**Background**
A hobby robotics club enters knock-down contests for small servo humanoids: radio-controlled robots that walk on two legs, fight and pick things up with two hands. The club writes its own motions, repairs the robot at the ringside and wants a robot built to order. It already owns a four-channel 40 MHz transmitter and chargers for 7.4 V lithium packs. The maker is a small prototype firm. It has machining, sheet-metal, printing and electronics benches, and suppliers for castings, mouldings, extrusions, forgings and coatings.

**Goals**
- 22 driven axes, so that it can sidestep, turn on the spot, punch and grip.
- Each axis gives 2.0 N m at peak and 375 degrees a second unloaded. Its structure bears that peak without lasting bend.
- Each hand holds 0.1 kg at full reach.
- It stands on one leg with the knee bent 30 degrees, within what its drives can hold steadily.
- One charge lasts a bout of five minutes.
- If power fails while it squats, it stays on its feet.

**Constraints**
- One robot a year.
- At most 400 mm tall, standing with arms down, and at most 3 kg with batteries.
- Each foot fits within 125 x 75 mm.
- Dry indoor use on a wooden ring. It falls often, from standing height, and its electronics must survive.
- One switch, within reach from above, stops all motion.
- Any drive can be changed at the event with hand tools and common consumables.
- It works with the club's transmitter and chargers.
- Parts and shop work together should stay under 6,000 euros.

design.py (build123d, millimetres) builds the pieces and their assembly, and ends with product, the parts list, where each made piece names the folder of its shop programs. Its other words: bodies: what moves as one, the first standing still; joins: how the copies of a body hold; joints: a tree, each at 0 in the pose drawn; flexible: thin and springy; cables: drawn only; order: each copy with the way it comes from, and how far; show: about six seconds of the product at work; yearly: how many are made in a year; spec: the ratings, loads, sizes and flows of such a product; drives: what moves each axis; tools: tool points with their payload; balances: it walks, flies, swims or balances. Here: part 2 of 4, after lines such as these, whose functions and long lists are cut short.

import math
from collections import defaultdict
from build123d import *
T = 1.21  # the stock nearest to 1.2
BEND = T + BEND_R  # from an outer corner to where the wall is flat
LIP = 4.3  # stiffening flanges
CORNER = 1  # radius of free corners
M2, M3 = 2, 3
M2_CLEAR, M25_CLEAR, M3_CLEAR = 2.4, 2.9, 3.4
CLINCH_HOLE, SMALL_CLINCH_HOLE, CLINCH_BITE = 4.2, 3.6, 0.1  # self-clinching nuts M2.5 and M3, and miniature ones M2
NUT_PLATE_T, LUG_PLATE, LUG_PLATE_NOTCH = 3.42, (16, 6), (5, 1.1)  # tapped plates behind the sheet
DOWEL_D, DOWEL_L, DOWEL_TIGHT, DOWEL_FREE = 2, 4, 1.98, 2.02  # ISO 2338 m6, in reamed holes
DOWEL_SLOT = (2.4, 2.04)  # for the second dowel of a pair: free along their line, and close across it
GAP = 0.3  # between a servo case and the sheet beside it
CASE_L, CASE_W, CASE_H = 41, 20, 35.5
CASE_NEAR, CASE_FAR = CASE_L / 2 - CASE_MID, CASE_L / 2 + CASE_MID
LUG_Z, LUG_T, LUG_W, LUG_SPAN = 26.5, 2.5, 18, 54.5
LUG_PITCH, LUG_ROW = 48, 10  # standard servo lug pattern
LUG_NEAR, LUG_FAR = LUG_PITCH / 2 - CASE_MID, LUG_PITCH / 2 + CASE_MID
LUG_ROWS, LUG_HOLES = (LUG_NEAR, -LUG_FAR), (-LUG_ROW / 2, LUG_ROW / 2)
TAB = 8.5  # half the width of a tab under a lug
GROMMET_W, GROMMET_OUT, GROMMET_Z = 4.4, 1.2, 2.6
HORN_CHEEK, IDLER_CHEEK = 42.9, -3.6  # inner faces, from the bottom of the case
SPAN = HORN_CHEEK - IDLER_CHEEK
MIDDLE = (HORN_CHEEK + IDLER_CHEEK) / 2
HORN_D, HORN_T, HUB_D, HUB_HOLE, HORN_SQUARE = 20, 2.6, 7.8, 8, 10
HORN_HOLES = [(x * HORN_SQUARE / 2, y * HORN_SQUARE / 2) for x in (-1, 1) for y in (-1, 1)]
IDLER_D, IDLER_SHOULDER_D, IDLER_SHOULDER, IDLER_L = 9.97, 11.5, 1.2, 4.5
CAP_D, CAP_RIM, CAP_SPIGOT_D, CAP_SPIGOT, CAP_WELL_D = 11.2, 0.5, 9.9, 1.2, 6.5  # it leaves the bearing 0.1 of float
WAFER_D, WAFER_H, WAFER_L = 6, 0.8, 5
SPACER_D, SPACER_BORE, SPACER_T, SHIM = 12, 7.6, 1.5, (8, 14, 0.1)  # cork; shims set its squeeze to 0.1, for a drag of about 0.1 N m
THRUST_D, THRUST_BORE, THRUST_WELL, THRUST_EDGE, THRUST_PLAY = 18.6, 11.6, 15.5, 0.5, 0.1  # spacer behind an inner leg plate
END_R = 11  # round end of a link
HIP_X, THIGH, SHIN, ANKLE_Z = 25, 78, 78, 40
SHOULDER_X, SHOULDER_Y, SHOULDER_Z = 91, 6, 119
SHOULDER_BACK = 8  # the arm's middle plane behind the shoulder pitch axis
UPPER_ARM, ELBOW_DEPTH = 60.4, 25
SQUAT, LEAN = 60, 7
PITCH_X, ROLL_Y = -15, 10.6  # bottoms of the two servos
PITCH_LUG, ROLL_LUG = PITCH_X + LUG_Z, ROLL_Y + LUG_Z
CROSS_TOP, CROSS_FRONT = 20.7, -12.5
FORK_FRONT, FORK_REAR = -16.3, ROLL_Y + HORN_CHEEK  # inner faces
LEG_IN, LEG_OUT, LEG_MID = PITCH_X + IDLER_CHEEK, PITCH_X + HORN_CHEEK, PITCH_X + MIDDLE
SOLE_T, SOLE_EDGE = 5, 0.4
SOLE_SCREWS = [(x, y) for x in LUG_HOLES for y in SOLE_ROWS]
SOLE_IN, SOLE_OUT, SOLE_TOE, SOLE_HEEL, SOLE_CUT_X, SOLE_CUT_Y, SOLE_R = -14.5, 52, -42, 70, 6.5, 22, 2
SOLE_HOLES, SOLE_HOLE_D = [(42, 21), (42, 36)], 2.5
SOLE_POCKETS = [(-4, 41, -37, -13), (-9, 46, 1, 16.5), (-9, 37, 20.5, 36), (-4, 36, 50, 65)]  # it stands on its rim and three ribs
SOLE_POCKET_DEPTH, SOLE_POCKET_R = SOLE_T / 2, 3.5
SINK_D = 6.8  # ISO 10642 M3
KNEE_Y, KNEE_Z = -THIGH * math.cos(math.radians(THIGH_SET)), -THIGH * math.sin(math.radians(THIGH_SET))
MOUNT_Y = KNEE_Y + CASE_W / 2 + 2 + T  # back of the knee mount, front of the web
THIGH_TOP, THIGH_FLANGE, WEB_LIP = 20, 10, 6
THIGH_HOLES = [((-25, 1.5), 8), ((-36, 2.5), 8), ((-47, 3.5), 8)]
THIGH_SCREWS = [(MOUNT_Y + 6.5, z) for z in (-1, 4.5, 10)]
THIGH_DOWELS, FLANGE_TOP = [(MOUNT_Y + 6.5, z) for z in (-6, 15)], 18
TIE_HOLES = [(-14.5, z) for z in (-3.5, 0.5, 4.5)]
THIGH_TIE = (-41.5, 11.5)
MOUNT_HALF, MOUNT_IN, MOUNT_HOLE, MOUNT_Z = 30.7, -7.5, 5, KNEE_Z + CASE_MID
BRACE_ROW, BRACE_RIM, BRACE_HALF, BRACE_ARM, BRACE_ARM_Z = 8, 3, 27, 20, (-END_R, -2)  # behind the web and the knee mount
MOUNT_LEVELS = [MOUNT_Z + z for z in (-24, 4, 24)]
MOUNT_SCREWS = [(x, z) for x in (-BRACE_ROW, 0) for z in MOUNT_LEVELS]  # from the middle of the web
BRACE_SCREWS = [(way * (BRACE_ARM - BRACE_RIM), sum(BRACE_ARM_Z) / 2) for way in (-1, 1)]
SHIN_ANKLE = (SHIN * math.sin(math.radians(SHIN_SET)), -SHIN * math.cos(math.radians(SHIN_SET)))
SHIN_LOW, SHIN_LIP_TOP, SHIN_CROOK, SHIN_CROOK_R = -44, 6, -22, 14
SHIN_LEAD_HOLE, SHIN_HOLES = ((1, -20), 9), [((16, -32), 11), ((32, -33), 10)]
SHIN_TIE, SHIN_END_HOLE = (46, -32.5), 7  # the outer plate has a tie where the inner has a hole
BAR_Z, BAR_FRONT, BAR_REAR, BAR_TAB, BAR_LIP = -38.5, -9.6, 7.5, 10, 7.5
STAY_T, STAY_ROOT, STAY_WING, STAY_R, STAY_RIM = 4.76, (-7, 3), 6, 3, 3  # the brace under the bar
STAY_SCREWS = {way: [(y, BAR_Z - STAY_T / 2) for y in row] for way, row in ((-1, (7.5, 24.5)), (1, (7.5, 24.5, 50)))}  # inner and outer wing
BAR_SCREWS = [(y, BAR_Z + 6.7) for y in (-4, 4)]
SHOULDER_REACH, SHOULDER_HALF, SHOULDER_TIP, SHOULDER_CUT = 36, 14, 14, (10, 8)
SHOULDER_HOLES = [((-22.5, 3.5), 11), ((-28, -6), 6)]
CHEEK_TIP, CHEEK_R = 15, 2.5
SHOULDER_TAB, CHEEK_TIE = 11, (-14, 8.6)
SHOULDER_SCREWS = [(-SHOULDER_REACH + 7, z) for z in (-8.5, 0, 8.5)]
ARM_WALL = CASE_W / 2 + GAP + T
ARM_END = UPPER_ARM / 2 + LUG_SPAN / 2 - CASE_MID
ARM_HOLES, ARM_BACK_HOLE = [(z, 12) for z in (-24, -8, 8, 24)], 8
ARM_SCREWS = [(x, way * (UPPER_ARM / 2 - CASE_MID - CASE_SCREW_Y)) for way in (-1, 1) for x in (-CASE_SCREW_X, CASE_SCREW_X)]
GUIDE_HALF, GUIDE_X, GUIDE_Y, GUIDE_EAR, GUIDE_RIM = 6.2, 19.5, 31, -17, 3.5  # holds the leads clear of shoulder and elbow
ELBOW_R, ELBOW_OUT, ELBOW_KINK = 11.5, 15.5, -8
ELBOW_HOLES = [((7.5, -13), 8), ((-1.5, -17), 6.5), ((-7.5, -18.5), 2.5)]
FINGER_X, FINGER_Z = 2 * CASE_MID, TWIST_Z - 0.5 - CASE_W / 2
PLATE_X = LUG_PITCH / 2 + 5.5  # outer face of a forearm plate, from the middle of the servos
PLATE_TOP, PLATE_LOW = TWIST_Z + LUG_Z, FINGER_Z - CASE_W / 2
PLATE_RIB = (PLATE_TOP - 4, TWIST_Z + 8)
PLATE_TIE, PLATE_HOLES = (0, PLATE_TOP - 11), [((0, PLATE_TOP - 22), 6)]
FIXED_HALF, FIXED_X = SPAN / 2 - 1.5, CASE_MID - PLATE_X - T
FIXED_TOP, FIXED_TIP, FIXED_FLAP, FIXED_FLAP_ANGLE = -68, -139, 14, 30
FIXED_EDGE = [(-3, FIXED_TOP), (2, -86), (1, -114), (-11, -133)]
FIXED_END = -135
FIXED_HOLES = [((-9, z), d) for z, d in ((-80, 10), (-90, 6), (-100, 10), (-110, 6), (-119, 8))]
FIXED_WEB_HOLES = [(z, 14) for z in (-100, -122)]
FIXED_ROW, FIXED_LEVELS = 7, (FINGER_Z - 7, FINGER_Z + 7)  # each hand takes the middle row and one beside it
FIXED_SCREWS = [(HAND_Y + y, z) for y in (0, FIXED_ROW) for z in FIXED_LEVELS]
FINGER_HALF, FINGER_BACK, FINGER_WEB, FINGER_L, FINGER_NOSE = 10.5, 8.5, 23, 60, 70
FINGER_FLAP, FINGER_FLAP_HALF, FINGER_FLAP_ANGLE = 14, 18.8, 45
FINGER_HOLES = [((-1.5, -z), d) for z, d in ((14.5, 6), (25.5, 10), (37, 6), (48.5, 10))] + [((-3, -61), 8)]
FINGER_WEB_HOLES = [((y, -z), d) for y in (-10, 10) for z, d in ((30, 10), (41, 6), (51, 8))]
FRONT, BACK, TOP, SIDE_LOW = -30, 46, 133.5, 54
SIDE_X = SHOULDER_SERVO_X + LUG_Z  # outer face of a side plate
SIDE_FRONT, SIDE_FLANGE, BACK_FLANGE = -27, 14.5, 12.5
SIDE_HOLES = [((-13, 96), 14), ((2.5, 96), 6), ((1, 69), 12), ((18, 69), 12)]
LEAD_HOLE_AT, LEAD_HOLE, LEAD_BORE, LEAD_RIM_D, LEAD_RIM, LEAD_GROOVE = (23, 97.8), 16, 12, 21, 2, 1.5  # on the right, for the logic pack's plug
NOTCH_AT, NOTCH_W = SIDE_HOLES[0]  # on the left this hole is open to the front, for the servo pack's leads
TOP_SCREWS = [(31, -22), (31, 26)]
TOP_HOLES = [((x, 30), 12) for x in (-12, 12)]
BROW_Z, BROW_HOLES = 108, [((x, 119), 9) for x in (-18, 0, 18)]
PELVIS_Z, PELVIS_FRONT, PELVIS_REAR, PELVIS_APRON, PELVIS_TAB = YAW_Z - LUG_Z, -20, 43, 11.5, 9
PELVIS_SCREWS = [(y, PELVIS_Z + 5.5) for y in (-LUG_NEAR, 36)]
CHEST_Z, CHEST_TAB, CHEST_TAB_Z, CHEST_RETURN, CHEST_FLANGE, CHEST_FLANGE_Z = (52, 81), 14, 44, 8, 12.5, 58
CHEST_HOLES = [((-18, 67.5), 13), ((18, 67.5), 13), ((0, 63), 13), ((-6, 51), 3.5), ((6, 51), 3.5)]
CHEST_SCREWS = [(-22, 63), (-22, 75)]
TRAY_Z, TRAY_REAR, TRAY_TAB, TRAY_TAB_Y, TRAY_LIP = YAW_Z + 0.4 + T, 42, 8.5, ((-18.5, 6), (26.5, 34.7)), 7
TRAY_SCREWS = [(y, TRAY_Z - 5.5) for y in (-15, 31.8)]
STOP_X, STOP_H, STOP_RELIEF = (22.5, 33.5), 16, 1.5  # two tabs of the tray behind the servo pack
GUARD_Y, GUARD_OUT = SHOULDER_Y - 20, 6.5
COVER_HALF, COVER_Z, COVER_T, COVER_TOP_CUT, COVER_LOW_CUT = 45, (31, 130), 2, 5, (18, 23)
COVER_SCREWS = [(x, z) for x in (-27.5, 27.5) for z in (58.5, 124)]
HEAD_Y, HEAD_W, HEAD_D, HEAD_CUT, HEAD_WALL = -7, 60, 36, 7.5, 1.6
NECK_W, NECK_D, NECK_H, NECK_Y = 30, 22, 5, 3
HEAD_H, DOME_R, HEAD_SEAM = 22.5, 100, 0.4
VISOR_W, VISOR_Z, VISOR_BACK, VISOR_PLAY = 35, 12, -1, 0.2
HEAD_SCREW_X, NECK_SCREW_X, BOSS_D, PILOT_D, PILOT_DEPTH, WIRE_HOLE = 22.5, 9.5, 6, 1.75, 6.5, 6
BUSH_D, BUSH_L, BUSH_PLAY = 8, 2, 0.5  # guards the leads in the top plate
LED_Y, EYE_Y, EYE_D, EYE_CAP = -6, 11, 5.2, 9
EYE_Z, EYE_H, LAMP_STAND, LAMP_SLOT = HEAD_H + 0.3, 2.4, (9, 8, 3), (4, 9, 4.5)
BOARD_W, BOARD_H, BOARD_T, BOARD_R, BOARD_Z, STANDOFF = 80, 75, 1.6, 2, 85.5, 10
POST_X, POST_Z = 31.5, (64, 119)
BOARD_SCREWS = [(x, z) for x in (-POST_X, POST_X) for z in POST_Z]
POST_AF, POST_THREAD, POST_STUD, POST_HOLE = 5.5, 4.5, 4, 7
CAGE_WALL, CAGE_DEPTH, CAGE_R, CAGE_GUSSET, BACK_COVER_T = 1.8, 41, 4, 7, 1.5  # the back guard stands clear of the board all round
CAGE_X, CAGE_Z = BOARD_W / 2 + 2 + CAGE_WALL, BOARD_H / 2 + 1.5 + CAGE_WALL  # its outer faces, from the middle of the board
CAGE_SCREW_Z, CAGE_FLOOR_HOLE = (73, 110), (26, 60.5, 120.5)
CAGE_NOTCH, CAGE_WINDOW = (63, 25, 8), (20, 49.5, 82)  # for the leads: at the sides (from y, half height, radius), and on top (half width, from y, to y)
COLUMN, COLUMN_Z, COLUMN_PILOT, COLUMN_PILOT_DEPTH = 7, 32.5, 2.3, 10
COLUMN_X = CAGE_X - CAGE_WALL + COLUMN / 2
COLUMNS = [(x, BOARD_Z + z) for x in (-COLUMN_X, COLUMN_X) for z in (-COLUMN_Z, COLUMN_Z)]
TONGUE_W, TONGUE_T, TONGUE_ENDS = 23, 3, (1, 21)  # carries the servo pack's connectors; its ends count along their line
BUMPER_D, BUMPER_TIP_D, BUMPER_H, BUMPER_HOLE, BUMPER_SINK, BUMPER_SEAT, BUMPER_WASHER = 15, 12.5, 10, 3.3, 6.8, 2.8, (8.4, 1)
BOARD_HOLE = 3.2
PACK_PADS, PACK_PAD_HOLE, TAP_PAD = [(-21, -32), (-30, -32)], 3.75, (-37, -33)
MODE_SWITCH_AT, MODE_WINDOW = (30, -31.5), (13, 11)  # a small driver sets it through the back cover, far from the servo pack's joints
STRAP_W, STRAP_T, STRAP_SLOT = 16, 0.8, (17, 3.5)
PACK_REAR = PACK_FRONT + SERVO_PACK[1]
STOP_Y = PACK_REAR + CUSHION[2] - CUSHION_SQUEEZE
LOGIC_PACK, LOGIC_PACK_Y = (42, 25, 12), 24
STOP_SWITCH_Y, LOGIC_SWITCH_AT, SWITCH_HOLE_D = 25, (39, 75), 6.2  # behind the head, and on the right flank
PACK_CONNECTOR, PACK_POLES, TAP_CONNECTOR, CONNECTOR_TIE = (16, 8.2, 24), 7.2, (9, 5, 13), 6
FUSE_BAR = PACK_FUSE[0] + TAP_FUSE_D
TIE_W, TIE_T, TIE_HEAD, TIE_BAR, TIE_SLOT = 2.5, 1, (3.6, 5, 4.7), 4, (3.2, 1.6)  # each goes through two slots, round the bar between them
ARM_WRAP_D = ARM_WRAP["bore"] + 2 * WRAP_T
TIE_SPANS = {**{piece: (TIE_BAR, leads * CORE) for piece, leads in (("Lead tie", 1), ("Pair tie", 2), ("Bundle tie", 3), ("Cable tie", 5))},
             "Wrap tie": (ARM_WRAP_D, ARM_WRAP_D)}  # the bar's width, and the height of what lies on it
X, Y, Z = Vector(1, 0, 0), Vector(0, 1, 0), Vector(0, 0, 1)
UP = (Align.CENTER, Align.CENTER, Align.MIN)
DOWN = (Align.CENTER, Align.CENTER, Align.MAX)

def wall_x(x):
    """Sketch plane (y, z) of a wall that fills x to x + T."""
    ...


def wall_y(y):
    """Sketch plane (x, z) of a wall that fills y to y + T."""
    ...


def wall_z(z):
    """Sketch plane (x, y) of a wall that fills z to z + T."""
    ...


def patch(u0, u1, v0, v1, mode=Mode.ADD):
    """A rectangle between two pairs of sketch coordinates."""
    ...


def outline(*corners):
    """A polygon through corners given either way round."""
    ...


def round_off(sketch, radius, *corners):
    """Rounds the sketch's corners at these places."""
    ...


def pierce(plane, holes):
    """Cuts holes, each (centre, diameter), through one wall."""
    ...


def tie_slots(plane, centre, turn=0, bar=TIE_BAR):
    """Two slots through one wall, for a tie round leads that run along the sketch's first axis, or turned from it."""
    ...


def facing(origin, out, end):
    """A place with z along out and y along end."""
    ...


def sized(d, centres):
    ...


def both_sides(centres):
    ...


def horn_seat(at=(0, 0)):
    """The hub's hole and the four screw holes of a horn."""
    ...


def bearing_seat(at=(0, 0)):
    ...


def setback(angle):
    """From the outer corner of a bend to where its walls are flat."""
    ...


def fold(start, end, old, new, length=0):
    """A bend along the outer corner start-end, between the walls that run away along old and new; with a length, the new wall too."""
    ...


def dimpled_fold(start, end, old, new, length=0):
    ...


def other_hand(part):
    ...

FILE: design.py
def make_sole_left():
    with BuildPart() as sole:
        with BuildSketch() as plan:
            outline((SOLE_IN + SOLE_CUT_X, SOLE_TOE), (SOLE_OUT - SOLE_CUT_X, SOLE_TOE), (SOLE_OUT, SOLE_TOE + SOLE_CUT_Y), (SOLE_OUT, SOLE_HEEL - SOLE_CUT_Y),
                    (SOLE_OUT - 2 * SOLE_CUT_X, SOLE_HEEL), (SOLE_IN + SOLE_CUT_X, SOLE_HEEL), (SOLE_IN, SOLE_HEEL - SOLE_CUT_Y), (SOLE_IN, SOLE_TOE + SOLE_CUT_Y))
            fillet(plan.vertices(), SOLE_R)
        extrude(amount=SOLE_T)
        chamfer(sole.edges().group_by(Axis.Z)[0], SOLE_EDGE)
        with Locations(Plane.XY.rotated((0, 180, 0))):
            with Locations(*SOLE_SCREWS):
                CounterSinkHole(M3_CLEAR / 2, SINK_D / 2, counter_sink_angle=90)
        with Locations(*SOLE_HOLES):
            Hole(SOLE_HOLE_D / 2)
        with BuildSketch() as pockets:
            for pocket in SOLE_POCKETS:
                patch(*pocket)
            fillet(pockets.vertices(), SOLE_POCKET_R)
        extrude(amount=SOLE_POCKET_DEPTH, mode=Mode.SUBTRACT)
    return sole.part


def make_sole_right():
    return other_hand(make_sole_left())


def thigh_plate(seat):
    """The lower dowel locates it on the web; the upper one, in a slot, keeps it from turning."""
    front, (lower, upper) = MOUNT_Y, THIGH_DOWELS
    with BuildPart() as plate:
        with BuildSketch(wall_x(-T / 2)) as side:
            with BuildLine():
                hip = CenterArc((0, 0), END_R, -90, 172)
                Polyline(hip @ 1, (front, THIGH_TOP), (front, -END_R), hip @ 0)
            make_face()
            round_off(side, 2, (front, THIGH_TOP), (front, -END_R))
        extrude(amount=T)
        pierce(wall_x(-T / 2), seat + THIGH_HOLES + sized(M2_CLEAR, THIGH_SCREWS + TIE_HOLES) + [(lower, DOWEL_FREE)])
        with BuildSketch(wall_x(-T / 2)):
            with Locations(upper):
                SlotOverall(*DOWEL_SLOT, rotation=90)
        extrude(amount=T, mode=Mode.SUBTRACT)
    return plate.part


def make_inner_thigh_plate():
    return thigh_plate(bearing_seat())


def make_outer_thigh_plate():
    with BuildPart() as plate:
        add(thigh_plate(horn_seat()))
        tie_slots(wall_x(-T / 2), THIGH_TIE)
    return plate.part


def make_thigh_web():
    """Its tongue runs down behind the knee mount; each leg takes the middle row of holes and one beside it."""
    half, top, tongue, low = SPAN / 2, THIGH_TOP - 1, BRACE_ROW + BRACE_RIM, MOUNT_Z - BRACE_HALF
    with BuildPart() as web:
        with BuildSketch(wall_y(MOUNT_Y)) as face:
            patch(BEND - half, half - BEND, -END_R, top - BEND)
            patch(-tongue, tongue, low, -END_R)
            round_off(face, 2, *both_sides([(tongue, low), (tongue, -END_R)]))
        extrude(amount=T)
        pierce(wall_y(MOUNT_Y), sized(M2_CLEAR, [(x, z) for x in (-BRACE_ROW, 0, BRACE_ROW) for z in MOUNT_LEVELS] + BRACE_SCREWS))
        dimpled_fold((BEND - half + 0.5, MOUNT_Y, top), (half - BEND - 0.5, MOUNT_Y, top), -Z, Y, WEB_LIP)
        for x, inward, plane in ((-half, X, wall_x(-half)), (half, -X, wall_x(half - T))):
            dimpled_fold((x, MOUNT_Y, -END_R), (x, MOUNT_Y, top - BEND - 1), inward, Y)
            with BuildSketch(plane) as flange:
                patch(MOUNT_Y + BEND, MOUNT_Y + THIGH_FLANGE, -END_R, FLANGE_TOP)
                fillet(flange.vertices().group_by(Axis.X)[-1], CORNER)
            extrude(amount=T)
            pierce(plane, sized(SMALL_CLINCH_HOLE, THIGH_SCREWS) + sized(DOWEL_TIGHT, THIGH_DOWELS))
    return web.part


def make_knee_brace():
    """A cross behind the web: it takes the knee mount's screws, and spreads their load to the web's flanges."""
    with BuildPart() as brace:
        with BuildSketch(Plane.XZ) as face:
            patch(-BRACE_ROW - BRACE_RIM, BRACE_RIM, MOUNT_Z - BRACE_HALF, MOUNT_Z + BRACE_HALF)
            patch(-BRACE_ARM, BRACE_ARM, *BRACE_ARM_Z)
            fillet(face.vertices(), CORNER)
            with Locations(*MOUNT_SCREWS, *BRACE_SCREWS):
                Circle(M2 / 2, mode=Mode.SUBTRACT)
        extrude(amount=NUT_PLATE_T / 2, both=True)
    return brace.part


def make_knee_mount():
    """Holds the knee servo by both lugs; z = 0 is the middle of the case."""
    edge = PITCH_LUG - BEND
    with BuildPart() as mount:
        with BuildSketch(wall_y(MOUNT_Y - T)):
            patch(MOUNT_IN, edge, BEND - MOUNT_HALF, MOUNT_HALF - BEND)
        extrude(amount=T)
        pierce(wall_y(MOUNT_Y - T), sized(M2_CLEAR, sorted({(LEG_MID + x, round(way * (z - MOUNT_Z))) for x, z in MOUNT_SCREWS for way in (-1, 1)})))
        for way, plane in ((1, wall_z(MOUNT_HALF - T)), (-1, wall_z(-MOUNT_HALF))):
            z = way * MOUNT_HALF
            fold((MOUNT_IN, MOUNT_Y, z), (edge, MOUNT_Y, z), -way * Z, -Y)
            with BuildSketch(plane) as arm:
                patch(MOUNT_IN, edge, KNEE_Y - TAB, MOUNT_Y - BEND)
                round_off(arm, CORNER, (MOUNT_IN, KNEE_Y - TAB))
            extrude(amount=T)
            pierce(plane, [((0, KNEE_Y + 2), MOUNT_HOLE)])
            fold((PITCH_LUG, KNEE_Y - TAB, z), (PITCH_LUG, KNEE_Y + TAB, z), -X, -way * Z, MOUNT_HALF - CASE_L / 2 - GAP)
            pierce(wall_x(PITCH_LUG - T), sized(M3_CLEAR, [(KNEE_Y + y, way * LUG_PITCH / 2) for y in LUG_HOLES]))
    return mount.part


def shin_plate(face, inward, seat):
    """face: x of its outside; inward: the way that the front flange points."""
    plane = wall_x(face if inward.X > 0 else face - T)
    front, ankle_z = BEND - END_R, SHIN_ANKLE[1]
    with BuildPart() as plate:
        with BuildSketch(plane) as side:
            with BuildLine():
                knee = CenterArc((0, 0), END_R, 0, math.degrees(math.acos(front / END_R)))
                heel = math.degrees(math.asin((ankle_z - SHIN_LOW) / END_R)) - 180  # the foot bracket rolls in under this edge
                ankle = CenterArc(SHIN_ANKLE, END_R, heel, 85 - heel)
                Polyline(knee @ 1, (front, SHIN_LOW), ankle @ 0)
                Polyline(ankle @ 1, (END_R, SHIN_CROOK), knee @ 0)
            make_face()
            round_off(side, SHIN_CROOK_R, (END_R, SHIN_CROOK))
        extrude(amount=T)
        pierce(plane, seat((0, 0)) + seat(SHIN_ANKLE) + [SHIN_LEAD_HOLE, *SHIN_HOLES] + sized(M2_CLEAR, BAR_SCREWS + STAY_SCREWS[-inward.X]))
        if inward.X > 0:
            pierce(plane, [(SHIN_TIE, SHIN_END_HOLE)])
        else:
            tie_slots(plane, SHIN_TIE)
        dimpled_fold((face, -END_R, SHIN_LOW), (face, -END_R, SHIN_LIP_TOP), Y, inward, LIP)
    return plate.part


def make_inner_shin_plate_left():
    return shin_plate(LEG_IN - T, X, bearing_seat)


def make_outer_shin_plate_left():
    return shin_plate(LEG_OUT + T, -X, horn_seat)


def make_inner_shin_plate_right():
    return other_hand(make_inner_shin_plate_left())


def make_outer_shin_plate_right():
    return other_hand(make_outer_shin_plate_left())


def make_shin_bar():
    half = SPAN / 2
    with BuildPart() as bar:
        with BuildSketch(wall_z(BAR_Z)):
            patch(BEND - half, half - BEND, BAR_FRONT + BEND, BAR_REAR)
        extrude(amount=T)
        dimpled_fold((BEND - half + 1, BAR_FRONT, BAR_Z + T), (half - BEND - 1, BAR_FRONT, BAR_Z + T), Y, -Z, BAR_LIP)
        for x, inward, plane in ((-half, X, wall_x(-half)), (half, -X, wall_x(half - T))):
            fold((x, BAR_FRONT + BEND, BAR_Z), (x, BAR_REAR, BAR_Z), inward, Z, BAR_TAB)
            pierce(plane, sized(SMALL_CLINCH_HOLE, BAR_SCREWS))
    return bar.part


def make_shin_brace():
    """Joins the shin plates under the bar. Its wings back their lower edges, the outer one up to the ankle's horn."""
    half, inside = SPAN / 2, SPAN / 2 - STAY_WING
    with BuildPart() as brace:
        with BuildSketch() as plan:
            patch(-half, half, *STAY_ROOT)
            for way, screws in STAY_SCREWS.items():
                patch(way * inside, way * half, STAY_ROOT[1], screws[-1][0] + STAY_RIM)
            round_off(plan, STAY_R, *both_sides([(inside, STAY_ROOT[1])]))
            round_off(plan, CORNER, *[(way * inside, screws[-1][0] + STAY_RIM) for way, screws in STAY_SCREWS.items()])
        extrude(amount=STAY_T / 2, both=True)
        for at, along, d, length in shin_brace_holes():
            with Locations(Plane(origin=at, z_dir=along)):
                Cylinder(d / 2, length, align=UP, mode=Mode.SUBTRACT)
    return brace.part


def shin_brace_holes():
    """Each hole in the shin brace's edges: mouth, direction, diameter, length."""
    return [(Vector(way * SPAN / 2, y, 0), -way * X, M2, STAY_WING) for way, screws in STAY_SCREWS.items() for y, _ in screws]


# ---------------------------------------------------------------- arms

def make_shoulder_bracket_left():
    web, front, half = -SHOULDER_REACH, -SPAN / 2 - T, SHOULDER_HALF - BEND
    cut_x, cut_z = SHOULDER_TIP - SHOULDER_CUT[0], SHOULDER_CUT[1] - half
    with BuildPart() as bracket:
        with BuildSketch(wall_y(front)) as cheek:
            outline((web + BEND, -half), (cut_x, -half), (SHOULDER_TIP, cut_z), (SHOULDER_TIP, half), (web + BEND, half))
            round_off(cheek, 2, (SHOULDER_TIP, cut_z), (SHOULDER_TIP, half))
        extrude(amount=T)
        pierce(wall_y(front), horn_seat() + SHOULDER_HOLES)
        for way, x in ((1, SHOULDER_TIP - 2), (-1, cut_x)):
            dimpled_fold((web + BEND + 1, front, way * SHOULDER_HALF), (x, front, way * SHOULDER_HALF), -way * Z, Y, LIP)
        dimpled_fold((web, front, -half), (web, front, half), X, Y)
        with BuildSketch(wall_x(web)):
            patch(front + BEND, SPAN / 2 - BEND, -half, half)
        extrude(amount=T)
        pierce(wall_x(web), horn_seat((-SHOULDER_BACK, 0)))
        fold((web, SPAN / 2, -half), (web, SPAN / 2, half), -Y, X, SHOULDER_TAB)
        pierce(wall_y(SPAN / 2 - T), sized(SMALL_CLINCH_HOLE, SHOULDER_SCREWS))
    return bracket.part


def make_shoulder_bracket_right():
    return other_hand(make_shoulder_bracket_left())


def make_shoulder_cheek():
    with BuildPart() as cheek:
        with BuildSketch(wall_y(-T / 2)) as side:
            patch(-SHOULDER_REACH, CHEEK_TIP, -SHOULDER_HALF, SHOULDER_HALF)
            fillet(side.vertices(), CHEEK_R)
        extrude(amount=T)
        pierce(wall_y(-T / 2), bearing_seat() + sized(M2_CLEAR, SHOULDER_SCREWS))
        tie_slots(wall_y(-T / 2), CHEEK_TIE)
    return cheek.part


def make_upper_arm_frame():
    """Back plate, outer wall and two lug tabs; z = 0 lies between the two servos."""
    back, lug, axis = MIDDLE + T, MIDDLE - LUG_Z, UPPER_ARM / 2
    short = axis + CASE_NEAR
    with BuildPart() as frame:
        with BuildSketch(wall_y(MIDDLE)) as plate:
            patch(-CASE_W / 2 - 1, ARM_WALL - BEND, -short, short)
            with Locations((0, -axis), (0, axis)):
                Circle(IDLER_SHOULDER_D / 2 + GAP, mode=Mode.SUBTRACT)
            round_off(plate, 3, (-CASE_W / 2 - 1, -short), (-CASE_W / 2 - 1, short))
        extrude(amount=T)
        pierce(wall_y(MIDDLE), sized(M2_CLEAR, ARM_SCREWS) + [((0, way * axis / 2), ARM_BACK_HOLE) for way in (-1, 1)])
        dimpled_fold((ARM_WALL, back, -short), (ARM_WALL, back, short), -X, -Y)
        with BuildSketch(wall_x(ARM_WALL - T)):  # its slanted ends let the twist horn's centre screw pass
            outline((back - BEND, -short), (back - BEND, short), (lug + BEND, ARM_END), (lug + BEND, -ARM_END))
        extrude(amount=T)
        pierce(wall_x(ARM_WALL - T), [(((back + lug) / 2, z), d) for z, d in ARM_HOLES])
        for way in (-1, 1):
            fold((ARM_WALL, lug, way * (short + GAP)), (ARM_WALL, lug, way * ARM_END), Y, -X, ARM_WALL + TAB)
            pierce(wall_y(lug), sized(M3_CLEAR, [(x, way * (axis + LUG_NEAR)) for x in LUG_HOLES]))
            with BuildSketch(wall_y(lug)) as notch:  # lets the lead's grommet pass
                with Locations((0, way * (short + GAP))):
                    RectangleRounded(GROMMET_W + 2 * GAP, 2 * GROMMET_OUT, 0.3)
            extrude(notch.sketch, amount=T, mode=Mode.SUBTRACT)
    return frame.part


def make_lead_guide():
    """Lies across the back of the upper arm, under its four screws, where neither fork sweeps."""
    back, end = MIDDLE + T, GUIDE_EAR - TIE_BAR / 2 - GUIDE_RIM
    with BuildPart() as guide:
        with BuildSketch(wall_y(back)) as strip:
            patch(end, GUIDE_X - BEND, -GUIDE_HALF, GUIDE_HALF)
            round_off(strip, 2, (end, -GUIDE_HALF), (end, GUIDE_HALF))
        extrude(amount=T)
        pierce(wall_y(back), sized(M2_CLEAR, ARM_SCREWS))
        tie_slots(wall_y(back), (GUIDE_EAR, 0), 90)
        fold((GUIDE_X, back, -GUIDE_HALF), (GUIDE_X, back, GUIDE_HALF), -X, Y, GUIDE_Y + ARM_WRAP_D / 2 + GUIDE_RIM - back)
        tie_slots(wall_x(GUIDE_X - T), (GUIDE_Y, 0), 90, ARM_WRAP_D)
    return guide.part


def make_elbow_bracket_left():
    low, half = BEND - ELBOW_DEPTH, SPAN / 2 + T
    with BuildPart() as bracket:
        with BuildSketch(wall_z(-ELBOW_DEPTH)):
            patch(-ELBOW_R, ELBOW_OUT, BEND - half, half - BEND)
        extrude(amount=T)
        pierce(wall_z(-ELBOW_DEPTH), horn_seat())
        for y, plane, way, seat in ((-half, wall_y(-half), Y, horn_seat()), (half, wall_y(half - T), -Y, bearing_seat())):
            fold((-ELBOW_R, y, -ELBOW_DEPTH), (ELBOW_OUT, y, -ELBOW_DEPTH), way, Z)
            with BuildSketch(plane) as cheek:
                with BuildLine():
                    crown = CenterArc((0, 0), ELBOW_R, 22, 158)
                    Polyline(crown @ 1, (-ELBOW_R, low), (ELBOW_OUT, low), (ELBOW_OUT, ELBOW_KINK), crown @ 0)
                make_face()
                round_off(cheek, 6, (ELBOW_OUT, ELBOW_KINK))
            extrude(amount=T)
            pierce(plane, seat + ELBOW_HOLES)
    return bracket.part


def make_elbow_bracket_right():
    return other_hand(make_elbow_bracket_left())


def make_forearm_plate_a():
    """End plate on the +x side of the twist and the finger servo; x = 0 is their middle. Its two flanges carry the fixed finger's load."""
    front, rear, reach = -CASE_W / 2, CASE_W / 2, PLATE_X - CASE_L / 2 - GAP
    with BuildPart() as plate:
        with BuildSketch(wall_x(PLATE_X - T)):
            patch(front + BEND, rear - BEND, PLATE_LOW, PLATE_TOP - BEND)
            patch(-TAB, TAB, PLATE_RIB[0] + 0.5, PLATE_TOP - BEND)
        extrude(amount=T)
        pierce(wall_x(PLATE_X - T), PLATE_HOLES + sized(SMALL_CLINCH_HOLE, FIXED_SCREWS))
        tie_slots(wall_x(PLATE_X - T), PLATE_TIE, 90)
        fold((PLATE_X, -TAB, PLATE_TOP), (PLATE_X, TAB, PLATE_TOP), -Z, -X, reach)
        pierce(wall_z(PLATE_TOP - T), sized(M3_CLEAR, [(LUG_PITCH / 2, y) for y in LUG_HOLES]))
        fold((PLATE_X, front, PLATE_RIB[1]), (PLATE_X, front, PLATE_RIB[0] - 1), Y, -X, reach)
        fold((PLATE_X, front, PLATE_LOW), (PLATE_X, front, FINGER_Z + TAB), Y, -X, reach)
        pierce(wall_y(front), sized(M3_CLEAR, [(LUG_PITCH / 2, FINGER_Z + z) for z in LUG_HOLES]))
        fold((PLATE_X, rear, PLATE_LOW), (PLATE_X, rear, PLATE_RIB[0] - 1), -Y, -X, reach)
    return plate.part


def make_forearm_plate_b():
    return other_hand(make_forearm_plate_a())


def make_fixed_finger():
    flat, root = FIXED_HALF - BEND, FIXED_X + BEND
    slope = math.radians(FIXED_FLAP_ANGLE)
    with BuildPart() as finger:
        with BuildSketch(wall_x(FIXED_X)):
            patch(-flat, flat, FIXED_TIP + setback(FIXED_FLAP_ANGLE), FIXED_TOP)
        extrude(amount=T)
        pierce(wall_x(FIXED_X), sized(M2_CLEAR, [(y, z) for y in (-FIXED_ROW, 0, FIXED_ROW) for z in FIXED_LEVELS]) + [((0, z), d) for z, d in FIXED_WEB_HOLES])
        fold((FIXED_X, -flat, FIXED_TIP), (FIXED_X, flat, FIXED_TIP), Z, Vector(math.sin(slope), 0, -math.cos(slope)), FIXED_FLAP)
        for y, plane, way in ((-FIXED_HALF, wall_y(-FIXED_HALF), Y), (FIXED_HALF, wall_y(FIXED_HALF - T), -Y)):
            fold((FIXED_X, y, FIXED_END), (FIXED_X, y, FIXED_TOP), way, X)
            with BuildSketch(plane) as cheek:
                outline((root, FIXED_END), (root, FIXED_TOP), *FIXED_EDGE)
                round_off(cheek, 2, *FIXED_EDGE)
            extrude(amount=T)
            pierce(plane, FIXED_HOLES)
    return finger.part


def make_moving_finger_left():
    """It hangs along -z from its axis, with its back toward +x."""
    half, root = SPAN / 2 + T, FINGER_BACK - BEND
    flat, slope, end = half - BEND, math.radians(FINGER_FLAP_ANGLE), 2 - FINGER_L
    corners = [(FINGER_HALF, FINGER_HALF), (-FINGER_HALF, FINGER_HALF), (-FINGER_HALF, 4 - FINGER_NOSE), (1, -FINGER_NOSE)]
    with BuildPart() as finger:
        with BuildSketch(wall_x(FINGER_BACK - T)):
            patch(-flat, flat, end, -FINGER_WEB)
            patch(-FINGER_FLAP_HALF, FINGER_FLAP_HALF, setback(FINGER_FLAP_ANGLE) - FINGER_L, end)
        extrude(amount=T)
        pierce(wall_x(FINGER_BACK - T), FINGER_WEB_HOLES)
        fold((FINGER_BACK, -FINGER_FLAP_HALF, -FINGER_L), (FINGER_BACK, FINGER_FLAP_HALF, -FINGER_L), Z, Vector(-math.sin(slope), 0, -math.cos(slope)), FINGER_FLAP)
        for y, plane, way, seat in ((-half, wall_y(-half), Y, horn_seat()), (half, wall_y(half - T), -Y, bearing_seat())):
            fold((FINGER_BACK, y, end), (FINGER_BACK, y, -FINGER_WEB), way, -X)
            with BuildSketch(plane) as cheek:
                outline((root, end), (root, 2 - FINGER_WEB), (FINGER_HALF, -FINGER_HALF), *corners)
                round_off(cheek, 2, *corners)
            extrude(amount=T)
            pierce(plane, seat + FINGER_HOLES)
    return finger.part


def make_moving_finger_right():
    return other_hand(make_moving_finger_left())

# ---------------------------------------------------------------- torso and head

def side_plate(holes, notched):
    top, plane = TOP - T, wall_x(SIDE_X - T)
    window = (SHOULDER_Y - CASE_NEAR - GAP, SHOULDER_Y + CASE_FAR + GAP)
    with BuildPart() as plate:
        with BuildSketch(plane) as side:
            patch(SIDE_FRONT, BACK - BEND, SIDE_LOW, top - BEND)
            round_off(side, 2, (SIDE_FRONT, SIDE_LOW))
            patch(*window, SHOULDER_Z - CASE_W / 2 - GAP, top, Mode.SUBTRACT)
            if notched:
                patch(SIDE_FRONT, NOTCH_AT[0], NOTCH_AT[1] - NOTCH_W / 2, NOTCH_AT[1] + NOTCH_W / 2, Mode.SUBTRACT)
            with Locations((window[0], SHOULDER_Z)):  # lets the lead's grommet pass
                RectangleRounded(2 * GROMMET_OUT + GAP, GROMMET_W + 2 * GAP, 0.3, mode=Mode.SUBTRACT)
        extrude(amount=T)
        pierce(plane, SIDE_HOLES + holes + sized(SMALL_CLINCH_HOLE, CHEST_SCREWS) + sized(M2_CLEAR, PELVIS_SCREWS + TRAY_SCREWS)
               + sized(M3_CLEAR, [(SHOULDER_Y + y, SHOULDER_Z + z) for y in (-LUG_NEAR, LUG_FAR) for z in LUG_HOLES]))
        for y0, y1 in ((SIDE_FRONT, window[0]), (window[1], BACK - BEND)):
            fold((SIDE_X, y0, top), (SIDE_X, y1, top), -Z, -X)
        with BuildSketch(wall_z(top - T)) as flange:
            patch(SIDE_X - SIDE_FLANGE, SIDE_X - BEND, SIDE_FRONT, BACK - BEND)
            fillet(flange.vertices().group_by(Axis.X)[0], CORNER)
        extrude(amount=T)
        pierce(wall_z(top - T), sized(CLINCH_HOLE, TOP_SCREWS))
        fold((SIDE_X, BACK, SIDE_LOW), (SIDE_X, BACK, top - BEND - 2), -Y, -X, BACK_FLANGE)
        pierce(wall_y(BACK - T), sized(CLINCH_HOLE, [(POST_X, z) for z in POST_Z + CAGE_SCREW_Z]))
    return plate.part


def make_side_plate_left():
    return side_plate([], notched=True)


def make_side_plate_right():
    return other_hand(side_plate([(LEAD_HOLE_AT, LEAD_HOLE), (LOGIC_SWITCH_AT, SWITCH_HOLE_D)], notched=False))


def make_top_plate():
    half = SIDE_X + T
    with BuildPart() as plate:
        with BuildSketch(wall_z(TOP - T)) as deck:
            patch(-half, half, FRONT + BEND, BACK)
            fillet(deck.vertices().group_by(Axis.Y)[-1], 3)
        extrude(amount=T)
        neck = HEAD_Y + NECK_Y
        pierce(wall_z(TOP - T), TOP_HOLES + [((0, neck), BUSH_D + BUSH_PLAY), ((0, STOP_SWITCH_Y), SWITCH_HOLE_D)] + sized(M25_CLEAR, both_sides(TOP_SCREWS) + both_sides([(NECK_SCREW_X, neck)])))
        fold((-half, FRONT, TOP), (half, FRONT, TOP), Y, -Z, TOP - BROW_Z)
        pierce(wall_y(FRONT), BROW_HOLES + sized(CLINCH_HOLE, [at for at in COVER_SCREWS if at[1] > BROW_Z]))
    return plate.part


def make_pelvis_plate():
    half = SIDE_X - T
    flat, near, far = half - BEND, -CASE_NEAR - GAP, CASE_FAR + GAP
    with BuildPart() as plate:
        with BuildSketch(wall_z(PELVIS_Z)):
            patch(-flat, flat, PELVIS_FRONT + BEND, PELVIS_REAR)
            for way in (-1, 1):  # the yaw servos go in from below
                patch(way * (HIP_X - CASE_W / 2 - GAP), way * half, near, far, Mode.SUBTRACT)
                with Locations((way * HIP_X, near)):  # lets the lead's grommet pass
                    RectangleRounded(GROMMET_W + 2 * GAP, 2 * GROMMET_OUT + GAP, 0.3, mode=Mode.SUBTRACT)
        extrude(amount=T)
        pierce(wall_z(PELVIS_Z), sized(M3_CLEAR, [(way * HIP_X + x, y) for way in (-1, 1) for x in LUG_HOLES for y in (-LUG_NEAR, LUG_FAR)]))
        fold((1 - flat, PELVIS_FRONT, PELVIS_Z + T), (flat - 1, PELVIS_FRONT, PELVIS_Z + T), Y, -Z, PELVIS_APRON)
        for x, inward, plane in ((-half, X, wall_x(-half)), (half, -X, wall_x(half - T))):
            for y0, y1 in ((PELVIS_FRONT + BEND, near), (far, PELVIS_REAR)):
                fold((x, y0, PELVIS_Z), (x, y1, PELVIS_Z), inward, Z, PELVIS_TAB)
            pierce(plane, sized(SMALL_CLINCH_HOLE, PELVIS_SCREWS))
    return plate.part


def make_chest_plate():
    half = SIDE_X + T
    with BuildPart() as plate:
        with BuildSketch(wall_y(FRONT)) as face:
            patch(BEND - half, half - BEND, *CHEST_Z)
            patch(-CHEST_TAB, CHEST_TAB, CHEST_TAB_Z + BEND, CHEST_Z[0])
            round_off(face, 2, *[(way * x, CHEST_Z[0]) for way in (-1, 1) for x in (CHEST_TAB, half - BEND)])
        extrude(amount=T)
        pierce(wall_y(FRONT), CHEST_HOLES + sized(CLINCH_HOLE, [at for at in COVER_SCREWS if at[1] < BROW_Z]))
        fold((-CHEST_TAB, FRONT, CHEST_TAB_Z), (CHEST_TAB, FRONT, CHEST_TAB_Z), Z, Y, CHEST_RETURN)
        for x, inward, plane in ((-half, X, wall_x(-half)), (half, -X, wall_x(SIDE_X))):
            fold((x, FRONT, CHEST_FLANGE_Z), (x, FRONT, CHEST_Z[1]), inward, Y, CHEST_FLANGE)
            pierce(plane, sized(M2_CLEAR, CHEST_SCREWS))
    return plate.part


def make_battery_tray():
    """The servo pack's two stops are folded up out of its floor, and the strap goes through its slot."""
    half, stop = SIDE_X - T, STOP_Y + T
    with BuildPart() as tray:
        with BuildSketch(wall_z(TRAY_Z - T)) as floor:
            patch(BEND - half, half - BEND, SIDE_FRONT, TRAY_REAR - BEND)
            fillet(floor.vertices(), 2)
            for way in (-1, 1):
                patch(way * (STOP_X[0] - STOP_RELIEF), way * half, stop - BEND, TRAY_TAB_Y[1][0], Mode.SUBTRACT)
            with Locations((0, PACK_REAR - CORNER + STRAP_SLOT[1] / 2)):
                RectangleRounded(*STRAP_SLOT, 0.5, mode=Mode.SUBTRACT)
        extrude(amount=T)
        for way in (-1, 1):
            fold((way * STOP_X[0], stop, TRAY_Z - T), (way * STOP_X[1], stop, TRAY_Z - T), -Y, Z, STOP_H)
        fold((-LOGIC_PACK[0] / 2, TRAY_REAR, TRAY_Z - T), (LOGIC_PACK[0] / 2, TRAY_REAR, TRAY_Z - T), -Y, Z, TRAY_LIP)
        for x, inward, plane in ((-half, X, wall_x(-half)), (half, -X, wall_x(half - T))):
            for y0, y1 in TRAY_TAB_Y:
                fold((x, y0, TRAY_Z), (x, y1, TRAY_Z), inward, -Z, TRAY_TAB)
            pierce(plane, sized(SMALL_CLINCH_HOLE, TRAY_SCREWS))
    return tray.part


def make_shoulder_guard():
    """An angle in front of the shoulder servo's gear case, under its lug screws."""
    x, half = SIDE_X + LUG_T, CASE_W / 2 - 1
    with BuildPart() as guard:
        with BuildSketch(wall_x(x)):
            patch(GUARD_Y + BEND, SHOULDER_Y - CASE_NEAR - GAP, -half, half)
        extrude(amount=T)
        pierce(wall_x(x), sized(M3_CLEAR, [(SHOULDER_Y - LUG_NEAR, z) for z in LUG_HOLES]))
        fold((x, GUARD_Y, -half), (x, GUARD_Y, half), Y, X, GUARD_OUT)
    return guard.part


def make_chest_cover():
    (low, high), (cut_x, cut_z) = COVER_Z, COVER_LOW_CUT
    edge = [(COVER_HALF - cut_x, low), (COVER_HALF, low + cut_z), (COVER_HALF, high - COVER_TOP_CUT), (COVER_HALF - COVER_TOP_CUT, high)]
    with BuildPart() as cover:
        with BuildSketch(Plane.XZ.offset(-FRONT)) as face:
            outline(*edge, *[(-x, z) for x, z in edge[::-1]])
            fillet(face.vertices(), 2)
            with Locations(*COVER_SCREWS):
                Circle(M25_CLEAR / 2, mode=Mode.SUBTRACT)
        extrude(amount=COVER_T)
    return cover.part


def behind(y):
    """Sketch plane (x, z) across the torso; it extrudes to the front."""
    return Plane.XZ.offset(-y)


def make_back_guard():
    """A cage round the board. Its columns carry the bumpers, and its walls lead a fall past the board into both side plates."""
    rear, floor, inner = BACK + CAGE_DEPTH, BACK + CAGE_WALL, CAGE_X - CAGE_WALL
    notch_y, notch_half, notch_r = CAGE_NOTCH
    with BuildPart() as guard:
        with BuildSketch(behind(rear)):
            with Locations((0, BOARD_Z)):
                RectangleRounded(2 * CAGE_X, 2 * CAGE_Z, CAGE_R)
            with Locations(*COLUMNS):
                RectangleRounded(COLUMN, COLUMN, CORNER)
        extrude(amount=CAGE_DEPTH)
        with BuildPart(mode=Mode.SUBTRACT):  # the room inside, with a gusset along each side of its floor
            with BuildSketch(behind(rear)):
                with Locations((0, BOARD_Z)):
                    RectangleRounded(2 * inner, 2 * (CAGE_Z - CAGE_WALL), CAGE_R - CAGE_WALL)
            extrude(amount=rear - floor)
            with BuildSketch():
                outline(*[(way * x, y) for way in (-1, 1) for x, y in [(inner - CAGE_GUSSET, floor), (inner, floor + CAGE_GUSSET), (inner, rear)][::way]])
            extrude(amount=TOP, mode=Mode.INTERSECT)
        with BuildSketch(behind(floor)) as holes:
            patch(-CAGE_FLOOR_HOLE[0], *CAGE_FLOOR_HOLE)
            fillet(holes.vertices(), CAGE_R)
            with Locations(*BOARD_SCREWS):
                Circle(POST_HOLE / 2)
            with Locations(*both_sides([(POST_X, z) for z in CAGE_SCREW_Z])):
                Circle(M3_CLEAR / 2)
        extrude(amount=CAGE_WALL, mode=Mode.SUBTRACT)
        with BuildSketch(Plane.YZ):
            with Locations((rear, BOARD_Z)):
                RectangleRounded(2 * (rear - notch_y), 2 * notch_half, notch_r)
        extrude(amount=CAGE_X, both=True, mode=Mode.SUBTRACT)
        with BuildSketch(Plane.XY.offset(BOARD_Z + CAGE_Z)) as window:
            patch(-CAGE_WINDOW[0], *CAGE_WINDOW)
            fillet(window.vertices(), CAGE_R)
        extrude(amount=-CAGE_WALL, mode=Mode.SUBTRACT)
        with BuildSketch(behind(rear)):
            with Locations(*COLUMNS):
                Circle(COLUMN_PILOT / 2)
        extrude(amount=COLUMN_PILOT_DEPTH, mode=Mode.SUBTRACT)
        with Locations(POWER_LINE * Pos(0, -TONGUE_T / 2, TONGUE_ENDS[0])):
            Box(TONGUE_W, TONGUE_T, TONGUE_ENDS[1] - TONGUE_ENDS[0], align=UP)
        ways = [(place, TIE_BAR, T) for name in ("arm", "leg") for place in (TIES[name][2], mirrored(TIES[name][2]))]
        ways += [(LOGIC_TIE, TIE_BAR, T), (CONNECTOR_TIE_PLACE, PACK_CONNECTOR[0], TONGUE_T), (FUSE_TIE_PLACE, FUSE_BAR, CAGE_WALL)]
        for place, width, bar in ways:  # a way for each tie, round its bar
            with BuildSketch(Plane(place)):
                patch(-width / 2 - TIE_SLOT[1], width / 2 + TIE_SLOT[1], -bar - TIE_SLOT[1], 0)
                patch(-width / 2, width / 2, -bar, 0, Mode.SUBTRACT)
            extrude(amount=TIE_SLOT[0] / 2, both=True, mode=Mode.SUBTRACT)
    return guard.part


def make_back_cover():
    """Shuts the back guard, and ties its four columns under the bumpers."""
    with BuildPart() as cover:
        with BuildSketch():
            RectangleRounded(2 * CAGE_X, 2 * CAGE_Z, CAGE_R)
            with GridLocations(2 * COLUMN_X, 2 * COLUMN_Z, 2, 2):
                Circle(BUMPER_D / 2)
                Circle(M3_CLEAR / 2, mode=Mode.SUBTRACT)
            with Locations(MODE_SWITCH_AT):
                RectangleRounded(*MODE_WINDOW, 2, mode=Mode.SUBTRACT)
        extrude(amount=BACK_COVER_T)
    return cover.part


def head_plan(inset):
    with BuildSketch(mode=Mode.PRIVATE) as plan:
        Rectangle(HEAD_W - 2 * inset, HEAD_D - 2 * inset)
        chamfer(plan.vertices(), HEAD_CUT - inset * (2 - math.sqrt(2)))
    return plan.sketch


def head_form(inset):
    """The eight-sided, domed head, less inset all round; open to below."""
    with BuildPart(mode=Mode.PRIVATE) as form:
        with BuildSketch(Plane.XY.offset(NECK_H)):
            add(head_plan(inset))
        extrude(amount=HEAD_H)
        with Locations((0, 0, HEAD_H - DOME_R)):
            Sphere(DOME_R - inset, rotation=(90, 0, 0), mode=Mode.INTERSECT)
    return form.part


def visor_window(play):
    with BuildPart(mode=Mode.PRIVATE) as window:
        with BuildSketch(Plane.XY.offset(VISOR_Z + play)) as plan:
            patch(play - VISOR_W / 2, VISOR_W / 2 - play, -HEAD_D, VISOR_BACK - play)
            fillet(plan.vertices(), 8)
        extrude(amount=HEAD_H)
    return window.part


def make_head_shell():
    floor = NECK_H + HEAD_WALL
    with BuildPart() as head:
        add(head_form(0))
        add(head_form(HEAD_WALL), mode=Mode.SUBTRACT)
        with Locations((-HEAD_SCREW_X, 0, floor), (HEAD_SCREW_X, 0, floor)):
            Cylinder(BOSS_D / 2, HEAD_H, align=UP)
            Cylinder(PILOT_D / 2, PILOT_DEPTH, align=UP, mode=Mode.SUBTRACT)
        add(head_form(0), mode=Mode.INTERSECT)
        add(visor_window(0), mode=Mode.SUBTRACT)
        with BuildSketch(Plane.XY.offset(VISOR_Z)) as seam:  # between the band and the crown
            Rectangle(HEAD_W + 1, HEAD_D + 1)
            add(head_plan(HEAD_SEAM), mode=Mode.SUBTRACT)
        extrude(seam.sketch, amount=HEAD_SEAM, mode=Mode.SUBTRACT)
        with Locations((0, EYE_Y, EYE_Z)):
            Cylinder(EYE_CAP / 2, EYE_H + 1.2, align=DOWN)
            Cylinder(EYE_D / 2, EYE_H, align=DOWN, mode=Mode.SUBTRACT)
            Cylinder(EYE_D / 2 - 0.6, 4, align=DOWN, mode=Mode.SUBTRACT)
    return head.part


def make_visor():
    with BuildPart() as visor:
        add(head_form(0))
        add(head_form(HEAD_WALL), mode=Mode.SUBTRACT)
        add(visor_window(VISOR_PLAY), mode=Mode.INTERSECT)
    return visor.part


def make_neck():
    with BuildPart() as neck:
        add(head_form(HEAD_WALL + GAP))
        split(bisect_by=Plane.XY.offset(NECK_H + HEAD_WALL), keep=Keep.BOTTOM)
        with BuildSketch():
            with Locations((0, NECK_Y)):
                RectangleRounded(NECK_W, NECK_D, 1.5)
        extrude(amount=NECK_H)
        with Locations((0, NECK_Y)):
            Cylinder(BUSH_D / 2, BUSH_L, align=DOWN)
            Cylinder(WIRE_HOLE / 2, HEAD_H, mode=Mode.SUBTRACT)
        with Locations((-NECK_SCREW_X, NECK_Y), (NECK_SCREW_X, NECK_Y)):
            Hole(PILOT_D / 2)
        with Locations((-HEAD_SCREW_X, 0), (HEAD_SCREW_X, 0)):
            Hole(M25_CLEAR / 2)
        with Locations((0, LED_Y + 1, NECK_H + HEAD_WALL)):  # stand of the lamp, open behind for its leads
            Box(*LAMP_STAND, align=UP)
        with Locations((0, LED_Y + 3.5, NECK_H + HEAD_WALL + LAMP_STAND[2])):
            Box(*LAMP_SLOT, align=DOWN, mode=Mode.SUBTRACT)
    return neck.part


def make_base_board():
    with BuildPart() as board:
        with BuildSketch():
            RectangleRounded(BOARD_W, BOARD_H, BOARD_R)
            with Locations(*[(x, z - BOARD_Z) for x, z in BOARD_SCREWS]):
                Circle(BOARD_HOLE / 2, mode=Mode.SUBTRACT)
            with Locations(*PACK_PADS):
                Circle(PACK_PAD_HOLE / 2, mode=Mode.SUBTRACT)
        extrude(amount=BOARD_T)
    return board.part


# ---------------------------------------------------------------- where each copy stands, and the order of assembly

PLACES, BODIES, JOINS, JOINTS, DRIVES, TOOLS, ORDER = defaultdict(list), defaultdict(list), [], [], [], [], []
FRAMES, SERVOS = {}, {}

# On the right side a piece is its twin, or the same piece turned over
TWINS = {"Cross frame A": "Cross frame B", "Cross frame B": "Cross frame A", "Forearm plate A": "Forearm plate B", "Forearm plate B": "Forearm plate A"}
TURNED = {"Cross link": Rot(0, 180, 0), "Knee mount": Rot(0, 180, 0), "Upper arm frame": Rot(0, 180, 0), "Shoulder guard": Rot(0, 180, 0),
          "Fixed finger": Rot(0, 0, 180), "Knee brace": Rot(0, 0, 180), "Shoulder cheek": Rot(0, 0, 180),
          **dict.fromkeys(("Shin brace", "Lead guide", *TIE_SPANS), Rot(0, 180, 0))}
HORN_ON_PARENT = ("hip roll", "ankle pitch", "shoulder roll", "forearm twist")
JOINT_CENTRES = {**dict.fromkeys(("hip pitch", "knee", "ankle pitch"), -PITCH_X), **dict.fromkeys(("hip roll", "ankle roll"), -ROLL_Y),
                 **dict.fromkeys(("shoulder roll", "elbow", "finger"), MIDDLE)}  # along the servo's output
OUTPUTS = {"Flat servo": "Servo output", "Idler servo": "Idler servo output", "Arm servo": "Arm servo output"}
KNEE_FOLD = 122  # just beyond, the hip unit comes to rest on the ankle unit
HIP_SWING = (-79, 95)  # between the roll horn behind and the chest cover in front
STALL, STEADY, SPEED = 2.0, 0.7, 375  # N m, N m (an estimate), degrees a second
VOLTS, STALL_AMPS = 7.4, 2.5


def tidy(vector):
    return [round(v, 6) for v in vector]


def twin(piece):
    return TWINS.get(piece, piece.replace(" left", " right"))


def mirrored(place):
    """The place on the other side of the torso."""
    return facing(RIGHT.point(place), RIGHT.way(place, Z), RIGHT.way(place, Y))


class Side:
    """Lays out the left side as it is described, and the right side as its mirror image."""

    def __init__(self, name):
        self.name, self.sign = name, -1 if name == "right" else 1

    def body(self, link):
        return link if link == "torso" else f"{self.name} {link}"

    def point(self, frame, at=(0, 0, 0)):
        p = (frame * Pos(at)).position
        return Vector(self.sign * p.X, p.Y, p.Z)

    def way(self, frame, along):
        return self.point(frame, along) - self.point(frame)

    def copy(self, piece, link, place):
        if self.sign < 0:
            place = Plane(origin=self.point(place), x_dir=-self.way(place, X), z_dir=self.way(place, Z)).location * TURNED.get(piece, Location())
            piece = twin(piece)
        PLACES[piece].append(place)
        BODIES[self.body(link)].append(name := f"{piece}-{len(PLACES[piece])}")
        return name

    def put(self, copies, frame, along, travel):
        return {"put": copies, "from": tidy(self.way(frame, along)), "travel": travel}

    def slide(self, copies, frame, *moves):
        return {"put": copies, "path": [tidy(self.way(frame, move)) for move in moves]}

    def group(self, name, steps):
        ORDER.append({"group": self.body(name), "steps": steps})
        return ["@" + self.body(name)]

    def screws(self, piece, link, frame, out, points):
        square = Y if abs(out.Y) < 0.5 else Z
        return self.put([self.copy(piece, link, frame * facing(p, out, square)) for p in points], frame, out, 14)

    def fitted(self, name, sheet, *steps):
        """A sheet that is given its nuts on the bench."""
        return self.group(name, [{"put": [sheet]}, *steps])

    def fixed(self, step, sheet, join):
        """The step, with what it puts joined to the sheet."""
        JOINS.extend([copy, sheet, join] for copy in step["put"])
        return step

    def clinch(self, piece, sheet, link, frame, out, points):
        """Nuts pressed into a sheet from the side out."""
        return self.fixed({**self.screws(piece, link, frame, out, points), "travel": 10}, sheet, "press")

    def nuts(self, sheet, link, frame, out, points):
        """For the M2 screws at these points, which pass two sheets."""
        return self.clinch("Clinch nut M2", sheet, link, frame, -out, [Vector(p) - out * (2 * T) for p in points])

    def nut_plates(self, sheet, link, servo, rows, along=-Z):
        """Bonded to the sheet, in line with its holes; the glue only keeps them in place, and the screws carry the load."""
        plates = [self.copy("Lug nut plate", link, servo * Pos(0, y, LUG_Z - T - NUT_PLATE_T) * Rot(0, 0, 180 * (y < 0))) for y in rows]
        return self.fixed(self.put(plates, servo, along, 10), sheet, "glue")

    def lug_screws(self, link, servo, rows=LUG_ROWS, lift=0):
        return self.screws("Screw M3x8", link, servo, Z, [(x, y, LUG_Z + LUG_T + lift) for y in rows for x in LUG_HOLES])

    def servo(self, joint, piece, link, place, driven, horn, travel, sense=1):
        """A servo on link whose output turns the link driven; travel is the joint's range, sense its direction about the output."""
        pair = [self.copy(piece, link, place), self.copy(OUTPUTS[piece], driven, horn)]
        parent, child = (driven, link) if joint in HORN_ON_PARENT else (link, driven)
        centre, axis = self.point(place, (0, 0, JOINT_CENTRES.get(joint, HORN_CHEEK))), self.way(place, Z) * (sense * self.sign)
        JOINTS.append({"name": self.body(joint), "type": "hinge", "on": self.body(parent), "moves": self.body(child), "at": tidy(centre), "axis": tidy(axis), "range": list(travel)})
        DRIVES.append({"joint": self.body(joint), "by": pair, "rated": STEADY, "peak": STALL, "speed": SPEED})
        SERVOS[self.body(joint)] = (link, place)
        return pair

    def horn_plate(self, fork, link, horn, turn=0):
        """Bonded inside a fork like a lug's plate, and turned so that its slot meets the spline as the fork goes on."""
        plate = self.copy("Horn nut plate", link, horn * Pos(0, 0, HORN_CHEEK - NUT_PLATE_T) * Rot(0, 0, turn))
        return self.fixed(self.put([plate], horn, -Z, 5), fork, "glue")

    def outer_horn(self, link, horn):
        return [self.put([self.copy("Horn", link, horn)], horn, Z, 12),
                self.put([self.copy("Horn cap", link, horn * Pos(0, 0, HORN_TOP - T))], horn, Z, 5),
                self.screws("Screw M2x8", link, horn, Z, [(x, y, HORN_TOP) for x, y in HORN_HOLES])]

    def centre_screw(self, link, horn):
        return self.screws("Screw M3x10", link, horn, Z, [(0, 0, HORN_TOP)])

    def leg_horn(self, link, horn):
        """A horn on a leg plate at the bench; its hub centres the nut ring, the shim and the friction spacer."""
        def on_hub(piece, z):
            return self.put([self.copy(piece, link, horn * Pos(0, 0, z))], horn, -Z, 8)

        disc, *rest = self.outer_horn(link, horn)
        ring = HORN_CHEEK - NUT_PLATE_T
        return [disc, on_hub("Horn nut ring", ring), *rest, on_hub("Spacer shim", ring - SHIM[2]), on_hub("Friction spacer", ring - SHIM[2] - SPACER_T)]

    def inner_horn(self, link, horn):
        return [self.put([self.copy("Short horn", link, horn)], horn, Z, 12), self.screws("Screw M3x8", link, horn, Z, [(0, 0, HORN_CHEEK + T)])]

    def inner_horn_screws(self, link, horn, length=4, lift=0):
        return self.screws(f"Screw M2x{length}", link, horn, Z, [(x, y, HORN_CHEEK + T + lift) for x, y in HORN_HOLES])

    def bearing_spacer(self, link, servo):
        return self.put([self.copy("Bearing spacer", link, servo * facing((0, 0, -THRUST_PLAY), -Z, Y))], servo, -Z, 8)

    def bearing(self, link, axle_link, seat, *approach):
        """Pushed in from outside up to its flange, and kept by a cap on the axle; seat lies on the cheek's outer face and looks inward."""
        end = seat * facing((0, 0, T - IDLER_CHEEK - IDLER_L), -Z, Y)
        rings = [self.copy("Bearing outer ring", link, seat), self.copy("Bearing inner ring", axle_link, seat)]
        cap, screw = self.copy("Bearing cap", axle_link, end), self.copy("Wafer screw", axle_link, end * Pos(0, 0, CAP_SPIGOT + CAP_RIM - WAFER_H))
        return [self.slide(copies, seat, -8 * Z, *approach) if approach else self.put(copies, seat, -Z, 10) for copies in (rings, [cap], [screw])]


HORN_TOP = HORN_CHEEK + T + HORN_T + T
IDLER_SEAT = Pos(0, 0, IDLER_CHEEK - T)
PITCH_SERVO = facing((PITCH_X, 0, 0), X, Z)
ROLL_SERVO = facing((0, ROLL_Y, 0), Y, Z)
STUB_SEAT = facing((0, FORK_FRONT - T, 0), Y, Z)
HIP_Z = ANKLE_Z + (THIGH + SHIN) * math.cos(math.radians(SQUAT))
TORSO = Pos(0, 0, HIP_Z) * Rot(LEAN, 0, 0)


def cross_unit(side, link, frame, flip, pitch, roll):
    """Pitch and roll servo on crossing axes; flip is -1 at the ankle, where the unit stands on its head."""
    up = Z * flip
    pitch_servo, roll_servo = frame * facing((PITCH_X, 0, 0), X, up), frame * facing((0, ROLL_Y, 0), Y, up)
    plate = side.copy("Cross frame A", link, frame) if flip > 0 else side.copy("Cross frame B", link, frame * Rot(0, 180, 0))
    stub = frame * facing((0, CROSS_FRONT, 0), -Y, Z)
    return side.group(link, [
        {"put": [plate]},
        side.fixed(side.put([side.copy("Stub axle", link, stub)], stub, Z, 5), plate, "stake"),
        side.nut_plates(plate, link, pitch_servo, [LUG_NEAR]),
        side.nut_plates(plate, link, roll_servo, [LUG_NEAR]),
        side.put(side.servo(f"{link} pitch", "Idler servo", link, pitch_servo, *pitch), frame, -up, 40),
        side.lug_screws(link, pitch_servo, [LUG_NEAR]),
        side.put(side.servo(f"{link} roll", "Flat servo", link, roll_servo, *roll), frame, -up, 60),
        side.lug_screws(link, roll_servo, [LUG_NEAR]),
        side.put([side.copy("Cross link", link, frame * Pos(0, 0, -flip * LUG_FAR))], frame, -up, 15),
        side.lug_screws(link, pitch_servo, [-LUG_FAR]),
        side.lug_screws(link, roll_servo, [-LUG_FAR]),
        side.bearing_spacer(link, pitch_servo)])
